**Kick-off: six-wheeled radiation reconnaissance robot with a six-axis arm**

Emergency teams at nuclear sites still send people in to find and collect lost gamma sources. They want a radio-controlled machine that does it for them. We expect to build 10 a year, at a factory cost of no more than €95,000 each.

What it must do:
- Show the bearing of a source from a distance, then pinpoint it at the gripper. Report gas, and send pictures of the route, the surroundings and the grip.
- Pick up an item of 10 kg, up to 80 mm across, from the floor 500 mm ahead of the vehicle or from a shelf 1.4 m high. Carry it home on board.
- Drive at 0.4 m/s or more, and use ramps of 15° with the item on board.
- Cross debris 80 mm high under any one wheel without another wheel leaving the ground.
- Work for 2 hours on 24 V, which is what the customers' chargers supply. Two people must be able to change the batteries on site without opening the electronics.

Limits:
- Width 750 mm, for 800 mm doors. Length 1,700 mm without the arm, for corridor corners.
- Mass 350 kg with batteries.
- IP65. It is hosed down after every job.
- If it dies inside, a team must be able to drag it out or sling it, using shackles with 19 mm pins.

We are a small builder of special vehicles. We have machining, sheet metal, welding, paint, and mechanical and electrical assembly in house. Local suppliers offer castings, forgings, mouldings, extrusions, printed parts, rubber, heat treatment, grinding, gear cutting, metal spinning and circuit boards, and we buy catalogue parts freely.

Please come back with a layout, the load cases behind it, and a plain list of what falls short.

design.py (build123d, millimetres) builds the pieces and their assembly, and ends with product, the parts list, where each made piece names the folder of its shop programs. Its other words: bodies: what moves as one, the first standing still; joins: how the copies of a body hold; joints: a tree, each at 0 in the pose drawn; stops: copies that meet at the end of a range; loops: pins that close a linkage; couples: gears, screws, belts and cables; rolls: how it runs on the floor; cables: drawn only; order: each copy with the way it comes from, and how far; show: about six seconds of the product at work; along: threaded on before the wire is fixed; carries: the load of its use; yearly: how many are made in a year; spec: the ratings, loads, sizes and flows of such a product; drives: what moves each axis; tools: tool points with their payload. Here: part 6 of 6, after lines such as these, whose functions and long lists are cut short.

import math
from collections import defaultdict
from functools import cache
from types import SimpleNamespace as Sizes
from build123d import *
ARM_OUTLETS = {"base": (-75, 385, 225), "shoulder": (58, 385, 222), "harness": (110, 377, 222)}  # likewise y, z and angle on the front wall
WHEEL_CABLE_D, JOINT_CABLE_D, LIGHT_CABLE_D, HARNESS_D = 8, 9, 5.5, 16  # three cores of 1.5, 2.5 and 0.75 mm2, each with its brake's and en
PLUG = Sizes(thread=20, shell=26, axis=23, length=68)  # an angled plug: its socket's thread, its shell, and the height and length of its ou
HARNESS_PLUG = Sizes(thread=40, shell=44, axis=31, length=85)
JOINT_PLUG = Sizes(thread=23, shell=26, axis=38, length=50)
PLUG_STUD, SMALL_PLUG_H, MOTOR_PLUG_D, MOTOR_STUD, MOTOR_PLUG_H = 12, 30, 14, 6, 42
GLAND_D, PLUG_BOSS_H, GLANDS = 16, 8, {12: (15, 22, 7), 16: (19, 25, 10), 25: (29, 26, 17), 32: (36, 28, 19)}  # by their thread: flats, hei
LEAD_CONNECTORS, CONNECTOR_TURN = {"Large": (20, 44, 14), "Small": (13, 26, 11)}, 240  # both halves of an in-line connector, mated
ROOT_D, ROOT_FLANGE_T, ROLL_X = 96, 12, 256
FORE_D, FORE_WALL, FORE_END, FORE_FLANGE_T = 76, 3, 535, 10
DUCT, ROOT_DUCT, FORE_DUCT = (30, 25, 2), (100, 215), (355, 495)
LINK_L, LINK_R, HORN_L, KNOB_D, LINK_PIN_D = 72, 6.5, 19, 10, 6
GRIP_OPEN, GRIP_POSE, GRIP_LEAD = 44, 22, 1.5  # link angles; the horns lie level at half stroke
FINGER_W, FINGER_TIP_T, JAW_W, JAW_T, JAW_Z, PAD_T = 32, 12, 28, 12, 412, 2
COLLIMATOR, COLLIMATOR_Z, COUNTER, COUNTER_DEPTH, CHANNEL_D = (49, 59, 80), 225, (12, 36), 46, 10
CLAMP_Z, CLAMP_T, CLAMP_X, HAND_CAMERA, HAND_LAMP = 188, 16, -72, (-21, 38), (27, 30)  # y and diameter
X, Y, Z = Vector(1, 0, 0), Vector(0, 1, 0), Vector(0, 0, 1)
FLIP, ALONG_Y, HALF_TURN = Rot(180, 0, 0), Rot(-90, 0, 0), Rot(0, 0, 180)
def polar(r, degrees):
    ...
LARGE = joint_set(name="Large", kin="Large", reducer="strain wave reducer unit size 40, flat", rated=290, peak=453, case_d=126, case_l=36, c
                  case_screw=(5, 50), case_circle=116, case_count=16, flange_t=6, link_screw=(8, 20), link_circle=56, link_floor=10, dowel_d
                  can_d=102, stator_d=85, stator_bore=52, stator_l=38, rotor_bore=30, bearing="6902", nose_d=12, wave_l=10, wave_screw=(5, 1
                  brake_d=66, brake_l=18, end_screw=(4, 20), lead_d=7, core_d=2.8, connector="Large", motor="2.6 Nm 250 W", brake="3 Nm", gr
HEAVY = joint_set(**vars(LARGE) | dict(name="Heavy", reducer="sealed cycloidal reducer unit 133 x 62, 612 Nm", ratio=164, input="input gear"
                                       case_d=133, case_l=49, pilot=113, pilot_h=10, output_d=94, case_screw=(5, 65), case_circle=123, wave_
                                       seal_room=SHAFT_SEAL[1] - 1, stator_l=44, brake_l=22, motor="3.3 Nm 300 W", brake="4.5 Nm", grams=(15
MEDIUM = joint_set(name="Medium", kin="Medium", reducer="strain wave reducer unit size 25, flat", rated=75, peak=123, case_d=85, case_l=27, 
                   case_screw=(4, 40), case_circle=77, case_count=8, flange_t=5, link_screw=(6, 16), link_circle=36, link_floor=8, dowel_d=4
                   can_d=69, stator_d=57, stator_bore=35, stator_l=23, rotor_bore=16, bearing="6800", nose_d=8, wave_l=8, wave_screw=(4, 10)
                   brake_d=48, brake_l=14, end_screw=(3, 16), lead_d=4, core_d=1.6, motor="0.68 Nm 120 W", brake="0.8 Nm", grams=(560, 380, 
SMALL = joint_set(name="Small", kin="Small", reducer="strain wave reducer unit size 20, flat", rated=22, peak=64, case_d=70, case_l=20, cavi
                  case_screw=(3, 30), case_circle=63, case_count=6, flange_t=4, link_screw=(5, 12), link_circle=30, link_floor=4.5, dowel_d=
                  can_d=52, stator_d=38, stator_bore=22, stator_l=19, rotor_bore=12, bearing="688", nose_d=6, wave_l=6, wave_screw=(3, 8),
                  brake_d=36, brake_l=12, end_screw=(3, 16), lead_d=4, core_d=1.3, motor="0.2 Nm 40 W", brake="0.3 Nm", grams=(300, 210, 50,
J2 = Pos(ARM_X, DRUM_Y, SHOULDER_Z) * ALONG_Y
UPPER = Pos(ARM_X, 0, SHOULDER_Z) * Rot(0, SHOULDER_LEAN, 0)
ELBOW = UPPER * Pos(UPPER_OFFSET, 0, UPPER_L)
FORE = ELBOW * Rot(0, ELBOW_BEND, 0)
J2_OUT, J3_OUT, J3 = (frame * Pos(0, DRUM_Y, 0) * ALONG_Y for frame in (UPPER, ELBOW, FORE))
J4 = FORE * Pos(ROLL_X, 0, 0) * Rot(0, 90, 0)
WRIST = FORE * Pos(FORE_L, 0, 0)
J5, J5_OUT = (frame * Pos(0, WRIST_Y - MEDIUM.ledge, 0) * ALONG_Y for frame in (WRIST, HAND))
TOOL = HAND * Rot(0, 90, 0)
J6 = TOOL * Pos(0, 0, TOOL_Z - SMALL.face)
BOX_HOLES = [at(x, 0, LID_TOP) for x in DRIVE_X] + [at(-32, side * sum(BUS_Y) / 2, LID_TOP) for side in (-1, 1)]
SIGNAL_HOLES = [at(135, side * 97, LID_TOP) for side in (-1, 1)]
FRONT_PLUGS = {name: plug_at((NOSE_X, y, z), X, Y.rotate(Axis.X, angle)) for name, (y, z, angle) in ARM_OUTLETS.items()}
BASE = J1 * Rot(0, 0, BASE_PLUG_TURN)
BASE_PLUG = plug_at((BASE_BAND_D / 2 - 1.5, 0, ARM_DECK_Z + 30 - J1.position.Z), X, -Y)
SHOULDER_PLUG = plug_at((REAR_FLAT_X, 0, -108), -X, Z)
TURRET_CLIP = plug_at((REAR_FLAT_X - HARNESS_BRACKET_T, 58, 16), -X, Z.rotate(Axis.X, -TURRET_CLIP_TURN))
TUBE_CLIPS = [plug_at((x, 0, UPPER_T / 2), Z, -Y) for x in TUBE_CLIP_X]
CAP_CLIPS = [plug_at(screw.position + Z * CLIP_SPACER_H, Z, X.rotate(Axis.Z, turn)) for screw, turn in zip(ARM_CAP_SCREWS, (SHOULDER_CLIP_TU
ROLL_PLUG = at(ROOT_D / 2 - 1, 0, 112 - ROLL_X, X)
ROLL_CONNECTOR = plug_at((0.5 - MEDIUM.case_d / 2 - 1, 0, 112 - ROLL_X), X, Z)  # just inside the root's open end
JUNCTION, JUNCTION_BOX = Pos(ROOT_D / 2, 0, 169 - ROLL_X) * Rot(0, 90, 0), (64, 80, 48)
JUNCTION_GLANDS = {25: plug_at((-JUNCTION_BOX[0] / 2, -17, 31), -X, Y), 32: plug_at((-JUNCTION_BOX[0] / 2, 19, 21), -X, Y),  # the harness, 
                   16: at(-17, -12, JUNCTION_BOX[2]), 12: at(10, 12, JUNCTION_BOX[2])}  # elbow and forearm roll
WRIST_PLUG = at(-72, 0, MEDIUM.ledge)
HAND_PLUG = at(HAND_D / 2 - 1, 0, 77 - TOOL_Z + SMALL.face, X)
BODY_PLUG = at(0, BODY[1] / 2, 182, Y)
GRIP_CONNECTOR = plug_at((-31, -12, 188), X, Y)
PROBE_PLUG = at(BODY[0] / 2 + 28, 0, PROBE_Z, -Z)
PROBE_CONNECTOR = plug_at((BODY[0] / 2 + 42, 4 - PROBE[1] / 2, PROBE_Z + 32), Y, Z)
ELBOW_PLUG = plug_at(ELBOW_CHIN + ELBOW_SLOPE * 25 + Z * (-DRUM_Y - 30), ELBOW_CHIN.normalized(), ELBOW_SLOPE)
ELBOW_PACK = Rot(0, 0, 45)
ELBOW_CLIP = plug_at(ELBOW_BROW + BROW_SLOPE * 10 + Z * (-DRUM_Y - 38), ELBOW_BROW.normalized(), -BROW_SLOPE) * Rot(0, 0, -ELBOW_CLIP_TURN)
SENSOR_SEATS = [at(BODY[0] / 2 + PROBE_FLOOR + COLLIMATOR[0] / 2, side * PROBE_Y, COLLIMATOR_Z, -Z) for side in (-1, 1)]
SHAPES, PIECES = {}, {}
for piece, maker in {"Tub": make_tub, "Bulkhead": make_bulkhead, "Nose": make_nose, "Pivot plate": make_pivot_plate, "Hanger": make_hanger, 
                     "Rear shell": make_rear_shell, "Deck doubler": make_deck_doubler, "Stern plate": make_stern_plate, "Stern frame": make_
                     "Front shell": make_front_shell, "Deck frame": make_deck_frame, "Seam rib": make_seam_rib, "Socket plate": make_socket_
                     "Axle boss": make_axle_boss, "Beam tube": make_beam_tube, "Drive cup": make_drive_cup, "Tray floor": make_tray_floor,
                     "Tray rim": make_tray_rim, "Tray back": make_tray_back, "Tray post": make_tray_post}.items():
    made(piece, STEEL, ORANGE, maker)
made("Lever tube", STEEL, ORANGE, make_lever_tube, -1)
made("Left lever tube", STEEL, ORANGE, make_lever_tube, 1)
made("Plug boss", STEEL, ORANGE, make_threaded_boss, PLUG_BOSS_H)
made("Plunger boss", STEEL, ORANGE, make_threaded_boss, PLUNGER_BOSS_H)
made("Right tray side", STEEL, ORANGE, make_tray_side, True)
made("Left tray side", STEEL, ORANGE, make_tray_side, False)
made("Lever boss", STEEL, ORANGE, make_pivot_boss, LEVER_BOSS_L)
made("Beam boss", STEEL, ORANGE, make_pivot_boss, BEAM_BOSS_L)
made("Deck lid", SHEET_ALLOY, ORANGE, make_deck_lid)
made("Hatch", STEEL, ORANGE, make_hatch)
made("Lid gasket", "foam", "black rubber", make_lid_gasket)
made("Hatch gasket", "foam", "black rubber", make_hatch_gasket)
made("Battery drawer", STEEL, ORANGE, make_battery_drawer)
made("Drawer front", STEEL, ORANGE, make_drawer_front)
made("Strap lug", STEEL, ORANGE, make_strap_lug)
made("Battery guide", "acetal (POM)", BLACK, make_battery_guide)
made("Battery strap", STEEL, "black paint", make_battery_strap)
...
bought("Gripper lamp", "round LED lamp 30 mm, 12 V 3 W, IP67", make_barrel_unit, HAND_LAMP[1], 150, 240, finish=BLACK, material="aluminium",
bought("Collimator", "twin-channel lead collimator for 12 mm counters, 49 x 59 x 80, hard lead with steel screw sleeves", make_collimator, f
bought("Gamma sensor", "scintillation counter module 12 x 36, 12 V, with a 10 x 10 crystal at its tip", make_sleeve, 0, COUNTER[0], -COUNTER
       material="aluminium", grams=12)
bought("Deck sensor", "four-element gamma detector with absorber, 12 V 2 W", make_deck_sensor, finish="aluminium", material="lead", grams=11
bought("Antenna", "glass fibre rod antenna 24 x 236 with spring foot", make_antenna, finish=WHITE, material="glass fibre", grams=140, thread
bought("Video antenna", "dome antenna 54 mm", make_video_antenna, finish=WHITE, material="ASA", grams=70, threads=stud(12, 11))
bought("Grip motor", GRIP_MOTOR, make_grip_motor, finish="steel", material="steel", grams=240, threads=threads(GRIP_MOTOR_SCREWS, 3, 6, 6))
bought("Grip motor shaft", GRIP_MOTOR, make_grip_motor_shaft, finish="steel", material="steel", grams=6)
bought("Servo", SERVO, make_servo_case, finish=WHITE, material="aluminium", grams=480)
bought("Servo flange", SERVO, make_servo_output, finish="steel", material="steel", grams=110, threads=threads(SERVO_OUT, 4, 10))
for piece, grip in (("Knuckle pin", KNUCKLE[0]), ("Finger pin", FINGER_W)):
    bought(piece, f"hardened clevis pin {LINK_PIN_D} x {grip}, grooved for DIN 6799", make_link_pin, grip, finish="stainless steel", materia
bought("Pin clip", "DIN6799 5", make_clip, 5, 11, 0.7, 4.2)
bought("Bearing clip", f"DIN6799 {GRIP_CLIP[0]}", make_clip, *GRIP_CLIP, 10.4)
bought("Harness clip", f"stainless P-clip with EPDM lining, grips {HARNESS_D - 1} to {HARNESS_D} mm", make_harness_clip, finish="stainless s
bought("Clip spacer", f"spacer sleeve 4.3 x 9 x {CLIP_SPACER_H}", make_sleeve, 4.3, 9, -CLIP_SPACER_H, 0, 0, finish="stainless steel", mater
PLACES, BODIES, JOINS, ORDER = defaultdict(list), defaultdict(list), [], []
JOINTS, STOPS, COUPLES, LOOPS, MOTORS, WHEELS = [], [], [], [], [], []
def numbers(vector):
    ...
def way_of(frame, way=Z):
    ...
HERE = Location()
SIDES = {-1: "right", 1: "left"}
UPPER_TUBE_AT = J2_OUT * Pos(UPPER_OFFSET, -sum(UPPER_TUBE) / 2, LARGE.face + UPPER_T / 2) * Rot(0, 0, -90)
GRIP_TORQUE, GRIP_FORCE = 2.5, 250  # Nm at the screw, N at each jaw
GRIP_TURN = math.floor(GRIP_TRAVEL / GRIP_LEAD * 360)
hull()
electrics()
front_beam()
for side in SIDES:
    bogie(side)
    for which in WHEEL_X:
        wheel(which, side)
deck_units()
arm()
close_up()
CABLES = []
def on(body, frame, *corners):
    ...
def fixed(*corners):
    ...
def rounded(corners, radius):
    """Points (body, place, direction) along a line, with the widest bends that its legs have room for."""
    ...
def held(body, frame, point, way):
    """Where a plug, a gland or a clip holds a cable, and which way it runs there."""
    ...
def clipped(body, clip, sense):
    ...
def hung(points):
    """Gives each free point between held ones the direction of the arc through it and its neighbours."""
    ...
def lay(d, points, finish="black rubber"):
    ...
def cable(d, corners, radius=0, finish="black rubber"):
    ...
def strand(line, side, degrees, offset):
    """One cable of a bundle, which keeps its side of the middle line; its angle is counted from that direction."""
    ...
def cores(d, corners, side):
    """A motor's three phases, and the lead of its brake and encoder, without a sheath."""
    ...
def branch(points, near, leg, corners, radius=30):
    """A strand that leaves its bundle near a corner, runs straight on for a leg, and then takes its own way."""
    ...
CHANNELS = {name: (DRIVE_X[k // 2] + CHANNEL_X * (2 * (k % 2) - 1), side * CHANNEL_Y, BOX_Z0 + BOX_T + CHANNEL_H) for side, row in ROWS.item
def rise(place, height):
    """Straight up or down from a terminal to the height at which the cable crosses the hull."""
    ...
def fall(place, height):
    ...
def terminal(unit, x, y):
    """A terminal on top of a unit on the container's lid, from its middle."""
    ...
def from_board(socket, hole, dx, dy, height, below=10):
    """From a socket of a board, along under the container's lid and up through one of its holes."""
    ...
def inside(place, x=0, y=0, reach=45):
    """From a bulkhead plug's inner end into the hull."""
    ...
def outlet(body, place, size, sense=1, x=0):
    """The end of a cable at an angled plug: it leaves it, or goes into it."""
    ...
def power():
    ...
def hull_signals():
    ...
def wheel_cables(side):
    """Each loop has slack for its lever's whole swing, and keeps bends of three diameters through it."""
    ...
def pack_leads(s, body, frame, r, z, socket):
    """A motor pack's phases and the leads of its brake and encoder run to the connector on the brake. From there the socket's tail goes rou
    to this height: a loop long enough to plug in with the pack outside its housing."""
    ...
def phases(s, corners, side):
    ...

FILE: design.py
def joint_leads():
    wall = lambda body, place, reach, end=1: on(body, place, (0, 0, -reach), (0, 0, end))
    pack_leads(LARGE, "chassis", BASE, 57.5, BASE_PLUG.position.Z, wall("chassis", BASE * BASE_PLUG, 13))
    pack_leads(HEAVY, "turret", J2 * HALF_TURN, 58, SHOULDER_PLUG.position.Z, wall("turret", J2 * SHOULDER_PLUG, 19))
    pack_leads(LARGE, "forearm root", J3 * ELBOW_PACK, 57.5, ELBOW_PLUG.position.Z, wall("forearm root", J3 * ELBOW_PLUG, 23))
    pack_leads(MEDIUM, "forearm", J5 * HALF_TURN, 37.5, -72, wall("forearm", J5 * WRIST_PLUG, 80, -MOTOR_STUD))
    pack_leads(SMALL, "hand", J6, 28, HAND_PLUG.position.Z, wall("hand", J6 * HAND_PLUG, 14, -MOTOR_STUD))
    # The roll motor's leads run straight back to a connector at the root's open end
    s, body, half = MEDIUM, "forearm root", LEAD_CONNECTORS[MEDIUM.connector][1] / 2
    end = lambda x, z, reach, sense=1: on(body, J4 * ROLL_CONNECTOR, (x, sense * (half + reach), z), (x, sense * half, z))
    phases(s, on(body, J4, (s.lead_r, 0, s.wall_z - 1 - s.stator_l), (s.lead_r, 0, s.brake_z), (s.lead_r, 0, s.brake_z - 22)) + end(0, 6, 12), way_of(J4, X))
    cable(2, on(body, J4, (*polar(s.brake_d / 2, 200), s.brake_z + 5), (*polar(s.brake_d / 2 + 9, 200), s.brake_z + 5)) + end(4, 6, 12))
    cable(2, on(body, J4, (*polar(10, 160), s.brake_z - 5), (*polar(26, 160), s.brake_z - 5)) + end(-4, 6, 12))
    cores(s.core_d, end(0, 6, 13, -1)[::-1] + on(body, J4, (-6, 32, -166), (22, 22, -150)) + wall(body, J4 * ROLL_PLUG, 24, -MOTOR_STUD), way_of(J4, Y))
    body = "gripper"
    end = lambda place, x, reach, sense: on(body, TOOL * place, (x, sense * (half + reach), 5.5), (x, sense * half, 5.5))
    cable(3, on(body, TOOL, (0, 18, 196), (0, 30, 196)) + end(GRIP_CONNECTOR, 0, 27, 1), 10)
    cable(3, wall(body, TOOL * BODY_PLUG, 23, -8)[::-1] + on(body, TOOL, (26, 25, 184), (26, -35, 188)) + end(GRIP_CONNECTOR, 0, 10, -1), 12)
    for side, seat in zip(SIDES, SENSOR_SEATS):
        cable(2, on(body, TOOL * seat, (0, 0, COUNTER[1] - COUNTER_DEPTH), (0, 0, 3)) + end(PROBE_CONNECTOR, -3 * side, 9, 1), 7)
    cable(3, wall(body, TOOL * PROBE_PLUG, 42, -8)[::-1] + on(body, TOOL, (92, 20, 210), (92, 14, 178)) + end(PROBE_CONNECTOR, 0, 9.5, -1), 12)


def arm_cables():
    base, shoulder, harness = FRONT_PLUGS.values()
    ends = lambda body, place, size, reach: on(body, place, (0, size.length, size.axis), (0, size.length + reach, size.axis))
    cable(JOINT_CABLE_D, ends("chassis", base, PLUG, 30) + ends("chassis", BASE * BASE_PLUG, JOINT_PLUG, 55)[::-1], 30)
    cable(JOINT_CABLE_D, inside(base) + fall(CHANNELS["base"], base.position.Z))
    cable(JOINT_CABLE_D, inside(shoulder) + fall(CHANNELS["shoulder"], 405))
    for k, (name, d, height) in enumerate((("elbow", JOINT_CABLE_D, 490), ("forearm roll", LIGHT_CABLE_D, 320), ("wrist", LIGHT_CABLE_D, 330), ("tool", LIGHT_CABLE_D, 360), ("grip", LIGHT_CABLE_D, 470))):
        cable(d, inside(harness, *polar(12, 72 * k + 330), 40) + fall(CHANNELS[name], height))
    cable(3, from_board("gripper counters", BOX_HOLES[-2], 9, -13, 470) + inside(harness, -3, 2, 70)[::-1])
    cable(3, from_board("gripper lamp", SIGNAL_HOLES[1], 3, -4.5, 377, 12) + inside(harness, 3, 2, 30)[::-1])
    cable(3, rise(terminal("Video transmitter", 20, 0), 330) + inside(harness, 0, -3, 60)[::-1])
    # The harness crosses each joint in a loop of its own, between two grips. The base's lies on the arm deck, and wraps round the drum, inside the front wheels
    upper, root, duct = "upper arm", "forearm root", ROOT_D / 2 + DUCT[1] / 2 + 0.5
    base_loop = hung(outlet("chassis", harness, HARNESS_PLUG) + fixed((242, -31, 294), (252, -99, 302), (295, -128, 348)) + on("turret", HERE, (329, -93, 389), (333, -41, 396), (322, 19, 390))
                     + clipped("turret", J2 * TURRET_CLIP, 1))
    shoulder_loop = on("turret", UPPER, (-103, 124, 19), (-80, 144, 85), (-18, 155, 116)) + on(upper, UPPER, (44, 154, 93), (71, 147, 33)) + clipped(upper, J2_OUT * CAP_CLIPS[0], -1)
    up_the_arm = on(upper, UPPER, (59, 141, -101), (105, 137, -120), (148, 134, -94), (160, 134, -47), (146, 134, 2), (125, 134, 50)) + [point for clip in TUBE_CLIPS for point in clipped(upper, UPPER_TUBE_AT * clip, -1)]
    elbow_loop = clipped(upper, J3_OUT * CAP_CLIPS[1], 1) + on(upper, ELBOW, (-17, 151, 28), (10, 150, 75), (60, 124, 96)) + on(root, ELBOW, (91, 78, 79), (86, 30, 55)) + clipped(root, J3 * ELBOW_CLIP, -1)
    past_cover = on(root, FORE, (-13, -76, 84), (-29, -111, 64), (-25, -133, 22), (0, -125, -16), (32, -99, -28), (58, -77, -21), (86, -64, -7))
    gland = lambda d, height: held(root, J4 * JUNCTION * JUNCTION_GLANDS[d], (0, 0, GLANDS[d][1] + height), -Z)
    duct_exit = held(root, J4, (-5, -duct - 2, JUNCTION.position.Z + JUNCTION_BOX[0] / 2 + GLANDS[25][1]), Z)
    r = (gland(25, 0)[0][1] - duct_exit[0][1]).length / 2
    apex = (root, (gland(25, 0)[0][1] + duct_exit[0][1]) / 2 + way_of(J4) * r)
    lay(HARNESS_D, hung(base_loop + shoulder_loop + up_the_arm + elbow_loop + past_cover + held(root, J4, (0, -duct, -125), Z) + duct_exit + [apex] + gland(25, 0)))
    # The shoulder's cable is tied along the base's loop
    tied = strand(base_loop, Z.cross(X).rotate(Axis.X, ARM_OUTLETS["harness"][2] - 90), 0, (HARNESS_D + JOINT_CABLE_D) / 2 + 2)
    lay(JOINT_CABLE_D, hung(outlet("chassis", shoulder, PLUG) + tied[2:] + on("turret", HERE, (300, 84, 486)) + outlet("turret", J2 * SHOULDER_PLUG, JOINT_PLUG, -1)))
    # Elbow and forearm roll each have a plug on a lead from the junction box
    over = lambda d, reach: on(root, J4 * JUNCTION * JUNCTION_GLANDS[d], (0, 0, GLANDS[d][1] + reach), (0, 0, GLANDS[d][1]))
    cable(JOINT_CABLE_D, ends(root, J3 * ELBOW_PLUG, JOINT_PLUG, 36) + on(root, J4, (149, -32, -121)) + over(16, 28), 28)
    cable(LIGHT_CABLE_D, on(root, J4 * ROLL_PLUG, (0, 0, MOTOR_PLUG_H), (0, 0, 92)) + over(12, 21))
    # Six cables go on as a bundle: wound loosely round the roll joint, in a loop past the wrist, and once round the hand. That ring is laced only to itself, and turns
    # with the gripper, whose four leads it carries. From the forearm's duct to the ring the leads hang free, and take the travel of wrist and tool
    turns = [(*polar(66 - 0.4 * k, 45 * k), z) for k, z in enumerate((8, 17, 26, 35, *[43 + 2.3 * k for k in range(16)]), 2)]
    duct = -FORE_D / 2 - DUCT[1] / 2 - 1
    line = rounded(over(32, 26)[::-1] + on(root, J4, (*polar(69, 55), 3), *turns[:10]) + on("forearm", J4, *turns[10:], (0, duct, 80), (0, duct, FORE_DUCT[1] - ROLL_X + 8))
                   + on("forearm", WRIST, (-106, -62, 2), (-60, -72, -4)) + on("hand", TOOL, (50, -68, 8), (62, -60, 60), (100, -48, 100), (142, -10, 124), (116, 48, 108))
                   + on("gripper", TOOL, (58, 42, 98), (58, -22, 104), (23, -55, 120), (-23, -55, 124), (-54, -22, 114), (-54, 22, 112), (-23, 55, 120), (23, 55, 124)), 70)
    camera, lamp, grip, probe, tool, wrist = (strand(line, way_of(J4, X), 60 * (k - 1), LIGHT_CABLE_D) for k in range(6))
    gripper = lambda *corners: on("gripper", TOOL, *corners)
    into = lambda body, place, height, reach: on(body, place, (0, 0, reach), (0, 0, height))
    for points in (branch(wrist, on("forearm", WRIST, (-135, duct, 0)), 18, on("forearm", WRIST, (-112, -64, -60), (-95, 112, -60)) + into("forearm", J5 * WRIST_PLUG, MOTOR_PLUG_H, 68)),
                   branch(tool, on("hand", TOOL, (125, 20, 114)), 25, into("hand", J6 * HAND_PLUG, MOTOR_PLUG_H, 66)),
                   branch(camera, gripper((0, -55, 122)), 40, gripper((-48, -56, 52), (CLAMP_X, HAND_CAMERA[0], 52), (CLAMP_X, HAND_CAMERA[0], 108))),
                   branch(lamp, gripper((-54, 0, 113)), 60, gripper((-50, 62, 70), (CLAMP_X, HAND_LAMP[0], 70), (CLAMP_X, HAND_LAMP[0], 120))),
                   branch(grip, gripper((0, 55, 122)), 25, gripper((25, 104, 135)) + into("gripper", TOOL * BODY_PLUG, SMALL_PLUG_H, 58)),
                   branch(probe, gripper((23, 55, 124)), 30, into("gripper", TOOL * PROBE_PLUG, SMALL_PLUG_H, 72))):
        lay(LIGHT_CABLE_D, points)

# Rails
#   24 V, 100 A, in 25 mm2: two batteries in series, a 125 A fuse on the plus pole, the drawer's plug, the main switch, the fuse block's 100 A fuse, the contactor, the bus fuses.
#   Minus runs beside it, from the drawer's plug over the fuse block's minus bus to that of the bus fuses. Each row of four drives has a plus and a minus core of 16 mm2, behind an
#   80 A fuse. The controller keeps the sum of the drives' currents under 100 A, and each row's under 80 A.
#   24 V, 5 A, from the fuse block, with its minus: the supply board.
#   Charging, 16 A: from the socket through a 20 A fuse to the batteries' side of the main switch, which stays off. The batteries' gas goes by hoses to two vents in the hatch.
#   24 V, 7.5 A, brake release: from the batteries' side of the main switch, or from the charging socket when they are flat, to the key switch and its button. The key opens the contactor's
#   circuit, and picks all six wheels or one arm joint; while the button is held, that brake lifts through the diodes in its drive, which need no other power. Prop the arm first.
#   12 V, 1 A, from a converter of its own on the supply board: only the processor and the modem.
#   12 V, 3 A, from the supply board, with a self-resetting fuse in each branch: the video transmitter, each of the three cameras, gas detector, deck counters and gripper counters.
#   12 V, 3 A, switched, from three sockets of the supply board, each with such a fuse: headlamp, survey lamp and gripper lamp. The drives feed their own encoders.
# The stop button has two contacts: one is in series with the contactor's coil and the controller's switch, the other with the safe torque off line of all drives, which runs in the CAN cable.
# Either takes the torque away, and the brakes close. The controller reads the button, and stays off until the operator resets it. It reads the bus too: it charges the bus through a
# resistor before the contactor closes, and refuses to arm if the bus stays live after it has opened.
# Each channel of a drive gives up to 20 A to a motor, works its brake and reads its encoder; ROWS lists them. The wheels' are set to 14 A, the forearm roll's and the wrist's to 7.5 A,
# the tool's to 5 A, the gripper's and the three deck servos' to 2 A. The gripper stalls on its load, so that limit sets its force.
# Wheels: through the six side plugs; the front two also carry the driving camera and the headlamp. Base and shoulder: through a front plug each.
# Elbow and all beyond it: the harness plug, the harness and the junction box. Tilt, survey camera and lamp, and deck sensor: the slip rings of their servos.
# The gamma counters reach the controller's pulse inputs; the modem has one RS-485, gas detector and zoom share the other; two outputs select the camera that the transmitter sends.
power()
hull_signals()
for side in SIDES:
    wheel_cables(side)
joint_leads()
arm_cables()


def copies(piece):
    return [place * SHAPES[piece]() for place in PLACES[piece]]


if __name__ == "__main__":
    assembly = Compound(children=[
        *copies("Tub"),  # Tub
        *copies("Bulkhead"),  # Bulkhead
        *copies("Nose"),  # Nose
        *copies("Pivot plate"),  # Pivot plate
        *copies("Hanger"),  # Hanger
        *copies("Arm deck"),  # Arm deck
        *copies("Rear shell"),  # Rear shell
        *copies("Deck doubler"),  # Deck doubler
        *copies("Stern plate"),  # Stern plate
        *copies("Stern frame"),  # Stern frame
        *copies("Front shell"),  # Front shell
        *copies("Deck frame"),  # Deck frame
        *copies("Seam rib"),  # Seam rib
        *copies("Socket plate"),  # Socket plate
        *copies("Container rail"),  # Container rail
        *copies("Axle boss"),  # Axle boss
        *copies("Beam tube"),  # Beam tube
        *copies("Drive cup"),  # Drive cup
        *copies("Tray floor"),  # Tray floor
        *copies("Tray rim"),  # Tray rim
        *copies("Tray back"),  # Tray back
        *copies("Tray post"),  # Tray post
        *copies("Lever tube"),  # Lever tube
        *copies("Left lever tube"),  # Left lever tube
        *copies("Plug boss"),  # Plug boss
        *copies("Plunger boss"),  # Plunger boss
        *copies("Right tray side"),  # Right tray side
        *copies("Left tray side"),  # Left tray side
        *copies("Lever boss"),  # Lever boss
        *copies("Beam boss"),  # Beam boss
        *copies("Deck lid"),  # Deck lid
        *copies("Hatch"),  # Hatch
        *copies("Lid gasket"),  # Lid gasket
        *copies("Hatch gasket"),  # Hatch gasket
        *copies("Battery drawer"),  # Battery drawer
        *copies("Drawer front"),  # Drawer front
        *copies("Strap lug"),  # Strap lug
        *copies("Battery guide"),  # Battery guide
        *copies("Battery strap"),  # Battery strap
        *copies("Container"),  # Container
        *copies("Shelf"),  # Shelf
        *copies("Container lid"),  # Container lid
        *copies("Controller board"),  # Controller board
        *copies("Supply board"),  # Supply board
        *copies("Bogie axle"),  # Bogie axle
        *copies("Beam pin"),  # Beam pin
        *copies("Thrust washer"),  # Thrust washer
        *copies("Pivot bush"),  # Pivot bush
        *copies("Stub axle"),  # Stub axle
        *copies("Hub"),  # Hub
        *copies("Hub cap"),  # Hub cap
        *copies("Drive flange"),  # Drive flange
        *copies("Rim half"),  # Rim half
        *copies("Inner rim half"),  # Inner rim half
        *copies("Base drum"),  # Base drum
        *copies("Shoulder housing"),  # Shoulder housing
        *copies("Elbow housing"),  # Elbow housing
        *copies("Upper crank"),  # Upper crank
        *copies("Upper head"),  # Upper head
        *copies("Upper tube"),  # Upper tube
        *copies("Arm cap"),  # Arm cap
        *copies("Forearm root"),  # Forearm root
        *copies("Roll flange"),  # Roll flange
        *copies("Forearm tube"),  # Forearm tube
        *copies("Wrist flange"),  # Wrist flange
        *copies("Wrist housing"),  # Wrist housing
        *copies("Wrist cover"),  # Wrist cover
        *copies("Wrist yoke"),  # Wrist yoke
        *copies("Hand housing"),  # Hand housing
        *copies("Tool plate"),  # Tool plate
        *copies("Gripper body"),  # Gripper body
        *copies("Probe housing"),  # Probe housing
        *copies("Camera saddle"),  # Camera saddle
        *copies("Camera clamp"),  # Camera clamp
        *copies("Turntable"),  # Turntable
        *copies("Camera post"),  # Camera post
        *copies("Tilt barrel"),  # Tilt barrel
        *copies("Camera mast"),  # Camera mast
        *copies("Antenna pedestal"),  # Antenna pedestal
        *copies("Detector post"),  # Detector post
        *copies("Detector head"),  # Detector head
        *copies("Detector carrier"),  # Detector carrier
        *copies("Detector cover"),  # Detector cover
        *copies("Access cover"),  # Access cover
        *copies("Gripper cover"),  # Gripper cover
        *copies("Probe lid"),  # Probe lid
        *copies("Mast lid"),  # Mast lid
        *copies("Antenna bracket"),  # Antenna bracket
        *copies("Harness bracket"),  # Harness bracket
        *copies("Shoulder cover"),  # Shoulder cover
        *copies("Elbow cover"),  # Elbow cover
        *copies("Root duct"),  # Root duct
        *copies("Forearm duct"),  # Forearm duct
        *copies("Knuckle"),  # Knuckle
        *copies("Finger"),  # Finger
        *copies("Finger crank"),  # Finger crank
        *copies("Finger link"),  # Finger link
        *copies("Jaw"),  # Jaw
        *copies("Jaw pad"),  # Jaw pad
        *copies("Grip screw"),  # Grip screw
        *copies("Grip nut"),  # Grip nut
        *copies("Heavy motor can"),  # Heavy motor can
        *copies("Heavy rotor shaft"),  # Heavy rotor shaft
        *copies("Heavy reducer case"),  # Heavy reducer case
        *copies("Heavy reducer output"),  # Heavy reducer output
        *copies("Heavy input gear"),  # Heavy input gear
        *copies("Heavy stator"),  # Heavy stator
        *copies("Heavy rotor"),  # Heavy rotor
        *copies("Heavy brake"),  # Heavy brake
        *copies("Heavy brake disc"),  # Heavy brake disc
        *copies("Large motor can"),  # Large motor can
        *copies("Large rotor shaft"),  # Large rotor shaft
        *copies("Large reducer case"),  # Large reducer case
        *copies("Large reducer output"),  # Large reducer output
        *copies("Large wave generator"),  # Large wave generator
        *copies("Large stator"),  # Large stator
        *copies("Large rotor"),  # Large rotor
        *copies("Large brake"),  # Large brake
        *copies("Large brake disc"),  # Large brake disc
        *copies("Large end shield"),  # Large end shield
        *copies("Large wave washer"),  # Large wave washer
        *copies("Large seal"),  # Large seal
        *copies("Medium motor can"),  # Medium motor can
        *copies("Medium rotor shaft"),  # Medium rotor shaft
        *copies("Medium reducer case"),  # Medium reducer case
        *copies("Medium reducer output"),  # Medium reducer output
        *copies("Medium wave generator"),  # Medium wave generator
        *copies("Medium stator"),  # Medium stator
        *copies("Medium rotor"),  # Medium rotor
        *copies("Medium brake"),  # Medium brake
        *copies("Medium brake disc"),  # Medium brake disc
        *copies("Medium end shield"),  # Medium end shield
        *copies("Medium wave washer"),  # Medium wave washer
        *copies("Medium seal"),  # Medium seal
        *copies("Small motor can"),  # Small motor can
        *copies("Small rotor shaft"),  # Small rotor shaft
        *copies("Small reducer case"),  # Small reducer case
        *copies("Small reducer output"),  # Small reducer output
        *copies("Small wave generator"),  # Small wave generator
        *copies("Small stator"),  # Small stator
        *copies("Small rotor"),  # Small rotor
        *copies("Small brake"),  # Small brake
        *copies("Small brake disc"),  # Small brake disc
        *copies("Small end shield"),  # Small end shield
        *copies("Small wave washer"),  # Small wave washer
        *copies("Small seal"),  # Small seal
        *copies("Shaft seal"),  # Shaft seal
        *copies("Inner ring 6902"),  # Inner ring 6902
        *copies("Outer ring 6902"),  # Outer ring 6902
        *copies("Inner ring 6800"),  # Inner ring 6800
        *copies("Outer ring 6800"),  # Outer ring 6800
        *copies("Inner ring 688"),  # Inner ring 688
        *copies("Outer ring 688"),  # Outer ring 688
        *copies("Inner ring 6203"),  # Inner ring 6203
        *copies("Outer ring 6203"),  # Outer ring 6203
        *copies("Dowel 3"),  # Dowel 3
        *copies("Dowel 4"),  # Dowel 4
        *copies("Dowel 10"),  # Dowel 10
        *copies("Diamond pin 3"),  # Diamond pin 3
        *copies("Diamond pin 4"),  # Diamond pin 4
        *copies("Diamond pin 6"),  # Diamond pin 6
        *copies("Diamond pin 9.9"),  # Diamond pin 9.9
        *copies("Diamond pin 10"),  # Diamond pin 10
        *copies("O ring 97"),  # O ring 97
        *copies("O ring 89"),  # O ring 89
        *copies("O ring 123"),  # O ring 123
        *copies("O ring 125"),  # O ring 125
        *copies("O ring 141"),  # O ring 141
        *copies("Deck O ring"),  # Deck O ring
        *copies("Pivot seal"),  # Pivot seal
        *copies("Grease nipple"),  # Grease nipple
        *copies("Angled grease nipple"),  # Angled grease nipple
        *copies("Sealing washer"),  # Sealing washer
        *copies("Clinch nut M4"),  # Clinch nut M4
        *copies("Clinch nut M6"),  # Clinch nut M6
        *copies("Clinch stud"),  # Clinch stud
        *copies("Lock nut"),  # Lock nut
        *copies("Encoder"),  # Encoder
        *copies("Encoder disc"),  # Encoder disc
        *copies("Wheel gearmotor"),  # Wheel gearmotor
        *copies("Wheel gearmotor shaft"),  # Wheel gearmotor shaft
        *copies("Hub inner ring"),  # Hub inner ring
        *copies("Hub outer ring"),  # Hub outer ring
        *copies("Hub seal"),  # Hub seal
        *copies("Hub circlip"),  # Hub circlip
        *copies("Axle locknut"),  # Axle locknut
        *copies("Tyre"),  # Tyre
        *copies("Valve"),  # Valve
        *copies("Bogie buffer"),  # Bogie buffer
        *copies("Beam buffer"),  # Beam buffer
        *copies("Small grommet"),  # Small grommet
        *copies("Lid grommet"),  # Lid grommet
        *copies("Gland"),  # Gland
        *copies("Wheel gland"),  # Wheel gland
        *copies("Plug"),  # Plug
        *copies("Bulkhead nut"),  # Bulkhead nut
        *copies("Flange socket"),  # Flange socket
        *copies("Joint plug"),  # Joint plug
        *copies("Motor plug"),  # Motor plug
        *copies("Small plug"),  # Small plug
        *copies("Large lead connector"),  # Large lead connector
        *copies("Small lead connector"),  # Small lead connector
        *copies("Drive plug"),  # Drive plug
        *copies("Harness plug"),  # Harness plug
        *copies("Harness plug nut"),  # Harness plug nut
        *copies("Plug nut"),  # Plug nut
        *copies("Switch nut"),  # Switch nut
        *copies("Stop button"),  # Stop button
        *copies("Release switch"),  # Release switch
        *copies("Release button"),  # Release button
        *copies("Main switch"),  # Main switch
        *copies("Battery"),  # Battery
        *copies("Pole clamp"),  # Pole clamp
        *copies("Pole fuse"),  # Pole fuse
        *copies("Battery plug"),  # Battery plug
        *copies("Battery socket"),  # Battery socket
        *copies("Plunger"),  # Plunger
        *copies("Battery vent"),  # Battery vent
        *copies("Bumper"),  # Bumper
        *copies("Charging socket"),  # Charging socket
        *copies("Breather"),  # Breather
        *copies("Breather nut"),  # Breather nut
        *copies("Gasket stop"),  # Gasket stop
        *copies("Handle"),  # Handle
        *copies("Spacer"),  # Spacer
        *copies("Standoff"),  # Standoff
        *copies("Servo drive"),  # Servo drive
        *copies("Contactor"),  # Contactor
        *copies("Fuse block"),  # Fuse block
        *copies("Bus fuses"),  # Bus fuses
        *copies("Video transmitter"),  # Video transmitter
        *copies("Radio modem"),  # Radio modem
        *copies("Gas detector"),  # Gas detector
        *copies("Junction box"),  # Junction box
        *copies("Driving camera"),  # Driving camera
        *copies("Headlamp"),  # Headlamp
        *copies("Survey camera"),  # Survey camera
        *copies("Survey lamp"),  # Survey lamp
        *copies("Gripper camera"),  # Gripper camera
        *copies("Gripper lamp"),  # Gripper lamp
        *copies("Collimator"),  # Collimator
        *copies("Gamma sensor"),  # Gamma sensor
        *copies("Deck sensor"),  # Deck sensor
        *copies("Antenna"),  # Antenna
        *copies("Video antenna"),  # Video antenna
        *copies("Grip motor"),  # Grip motor
        *copies("Grip motor shaft"),  # Grip motor shaft
        *copies("Servo"),  # Servo
        *copies("Servo flange"),  # Servo flange
        *copies("Knuckle pin"),  # Knuckle pin
        *copies("Finger pin"),  # Finger pin
        *copies("Pin clip"),  # Pin clip
        *copies("Bearing clip"),  # Bearing clip
        *copies("Harness clip"),  # Harness clip
        *copies("Clip spacer"),  # Clip spacer
        *copies("Button screw M4x12"),  # Button screw M4x12
        *copies("Set screw M8x10"),  # Set screw M8x10
        *copies("Button screw M4x8"),  # Button screw M4x8
        *copies("Button screw M3x8"),  # Button screw M3x8
        *copies("Button screw M4x10"),  # Button screw M4x10
        *copies("Button screw M6x12"),  # Button screw M6x12
        *copies("Cap screw M6x16"),  # Cap screw M6x16
        *copies("Button screw M3x6"),  # Button screw M3x6
        *copies("Cap screw M10x20"),  # Cap screw M10x20
        *copies("Cap screw M5x12"),  # Cap screw M5x12
        *copies("Cap screw M2.5x6"),  # Cap screw M2.5x6
        *copies("Cap screw M6x12"),  # Cap screw M6x12
        *copies("Cap screw M8x20"),  # Cap screw M8x20
        *copies("Hexagon bolt M8x16"),  # Hexagon bolt M8x16
        *copies("Cap screw M5x16"),  # Cap screw M5x16
        *copies("Cap screw M4x12"),  # Cap screw M4x12
        *copies("Cap screw M4x65"),  # Cap screw M4x65
        *copies("Button screw M5x12"),  # Button screw M5x12
        *copies("Cap screw M3x10"),  # Cap screw M3x10
        *copies("Button screw M3x10"),  # Button screw M3x10
        *copies("Cap screw M4x20"),  # Cap screw M4x20
        *copies("Cap screw M5x50"),  # Cap screw M5x50
        *copies("Button screw M5x10"),  # Button screw M5x10
        *copies("Button screw M4x6"),  # Button screw M4x6
        *copies("Cap screw M5x65"),  # Cap screw M5x65
        *copies("Button screw M4x20"),  # Button screw M4x20
        *copies("Cap screw M3x16"),  # Cap screw M3x16
        *copies("Cap screw M4x10"),  # Cap screw M4x10
        *copies("Cap screw M4x40"),  # Cap screw M4x40
        *copies("Cap screw M8x25"),  # Cap screw M8x25
        *copies("Cap screw M6x20"),  # Cap screw M6x20
        *copies("Cap screw M3x8"),  # Cap screw M3x8
        *copies("Cap screw M3x30"),  # Cap screw M3x30
        *copies("Set screw M4x6"),  # Set screw M4x6
        *copies("Cap screw M5x35"),  # Cap screw M5x35
        *copies("Cap screw M4x50"),  # Cap screw M4x50
        *copies("Cap screw M4x16"),  # Cap screw M4x16
        *copies("Button screw M3x16"),  # Button screw M3x16
        *copies("Cap screw M8x16"),  # Cap screw M8x16
        *copies("Button screw M6x20"),  # Button screw M6x20
    ])

SEARCH = {"roll": 350, "camera pan": -60, "camera tilt": 25, "detector scan": 180, "base": -25, "shoulder": -20, "elbow": -10, "wrist": -30, "forearm roll": 40}
AIM = {"roll": 500, "camera pan": -2, "camera tilt": -28, "detector scan": 360, "base": -15, "shoulder": 0, "elbow": 0, "wrist": 7, "forearm roll": 0, "tool": 90, "grip": GRIP_TURN}

product = {
    "name": "Six-wheeled radiation reconnaissance robot",
    "yearly": 10,
    "pieces": PIECES,
    "bodies": dict(BODIES),
    "joins": JOINS,
    "joints": JOINTS,
    "stops": STOPS,
    "loops": LOOPS,
    "couples": COUPLES,
    "drives": MOTORS,
    "tools": [{"on": "Gripper body-1", "at": numbers((TOOL * Pos(0, 0, JAW_Z + 20)).position), "payload_kg": 10}],
    "rolls": {"along": [1, 0, 0], "wheels": WHEELS},
    "cables": CABLES,
    "order": ORDER,
    # The front beam rocks freely, so the hull stands on a triangle. The controller reads the slope from its tilt sensor, takes the rated load as held while the jaws grip, and
    # stops arm and wheels 5 degrees or more before a bogie would lift. With 10 kg: the full reach on up to 5 degrees of slope; 1000 from the base's axis on 10 degrees;
    # 600 from it, and no higher than 1200, on 20 degrees. With empty jaws: the full reach on 20 degrees, which is the steepest slope allowed
    "carries": [{"on": ["Tray floor-1"], "newtons": 100}, {"on": ["Jaw-1", "Jaw-2"], "newtons": 100}],
    "show": [{"move": SEARCH, "seconds": 1.6}, {"move": AIM, "seconds": 1.6}, {"move": {"shoulder": 14, "elbow": -9, "wrist": 3}, "seconds": 0.8}, {"move": {"grip": -1100}, "seconds": 0.6},
             {"move": {"base": 0, "shoulder": -11, "elbow": -18, "wrist": 36, "tool": 0}, "seconds": 1.2}, {"move": {"shoulder": -63, "elbow": 30, "wrist": 40}, "seconds": 1.2},
             {"move": {"shoulder": -58, "elbow": 41, "wrist": 24}, "seconds": 0.6}, {"move": {"grip": 600}, "seconds": 0.5}],
    "spec": {"grams": 250000, "volts": 24, "ip": 65, "run_hours": 2,
             "work": [{"drive": "grip", "by": "motor", "out": "right crank", "travel": GRIP_OPEN, "newtons": 2 * GRIP_FORCE * LINK_L, "rated": 1000 * GRIP_TORQUE}]},
}
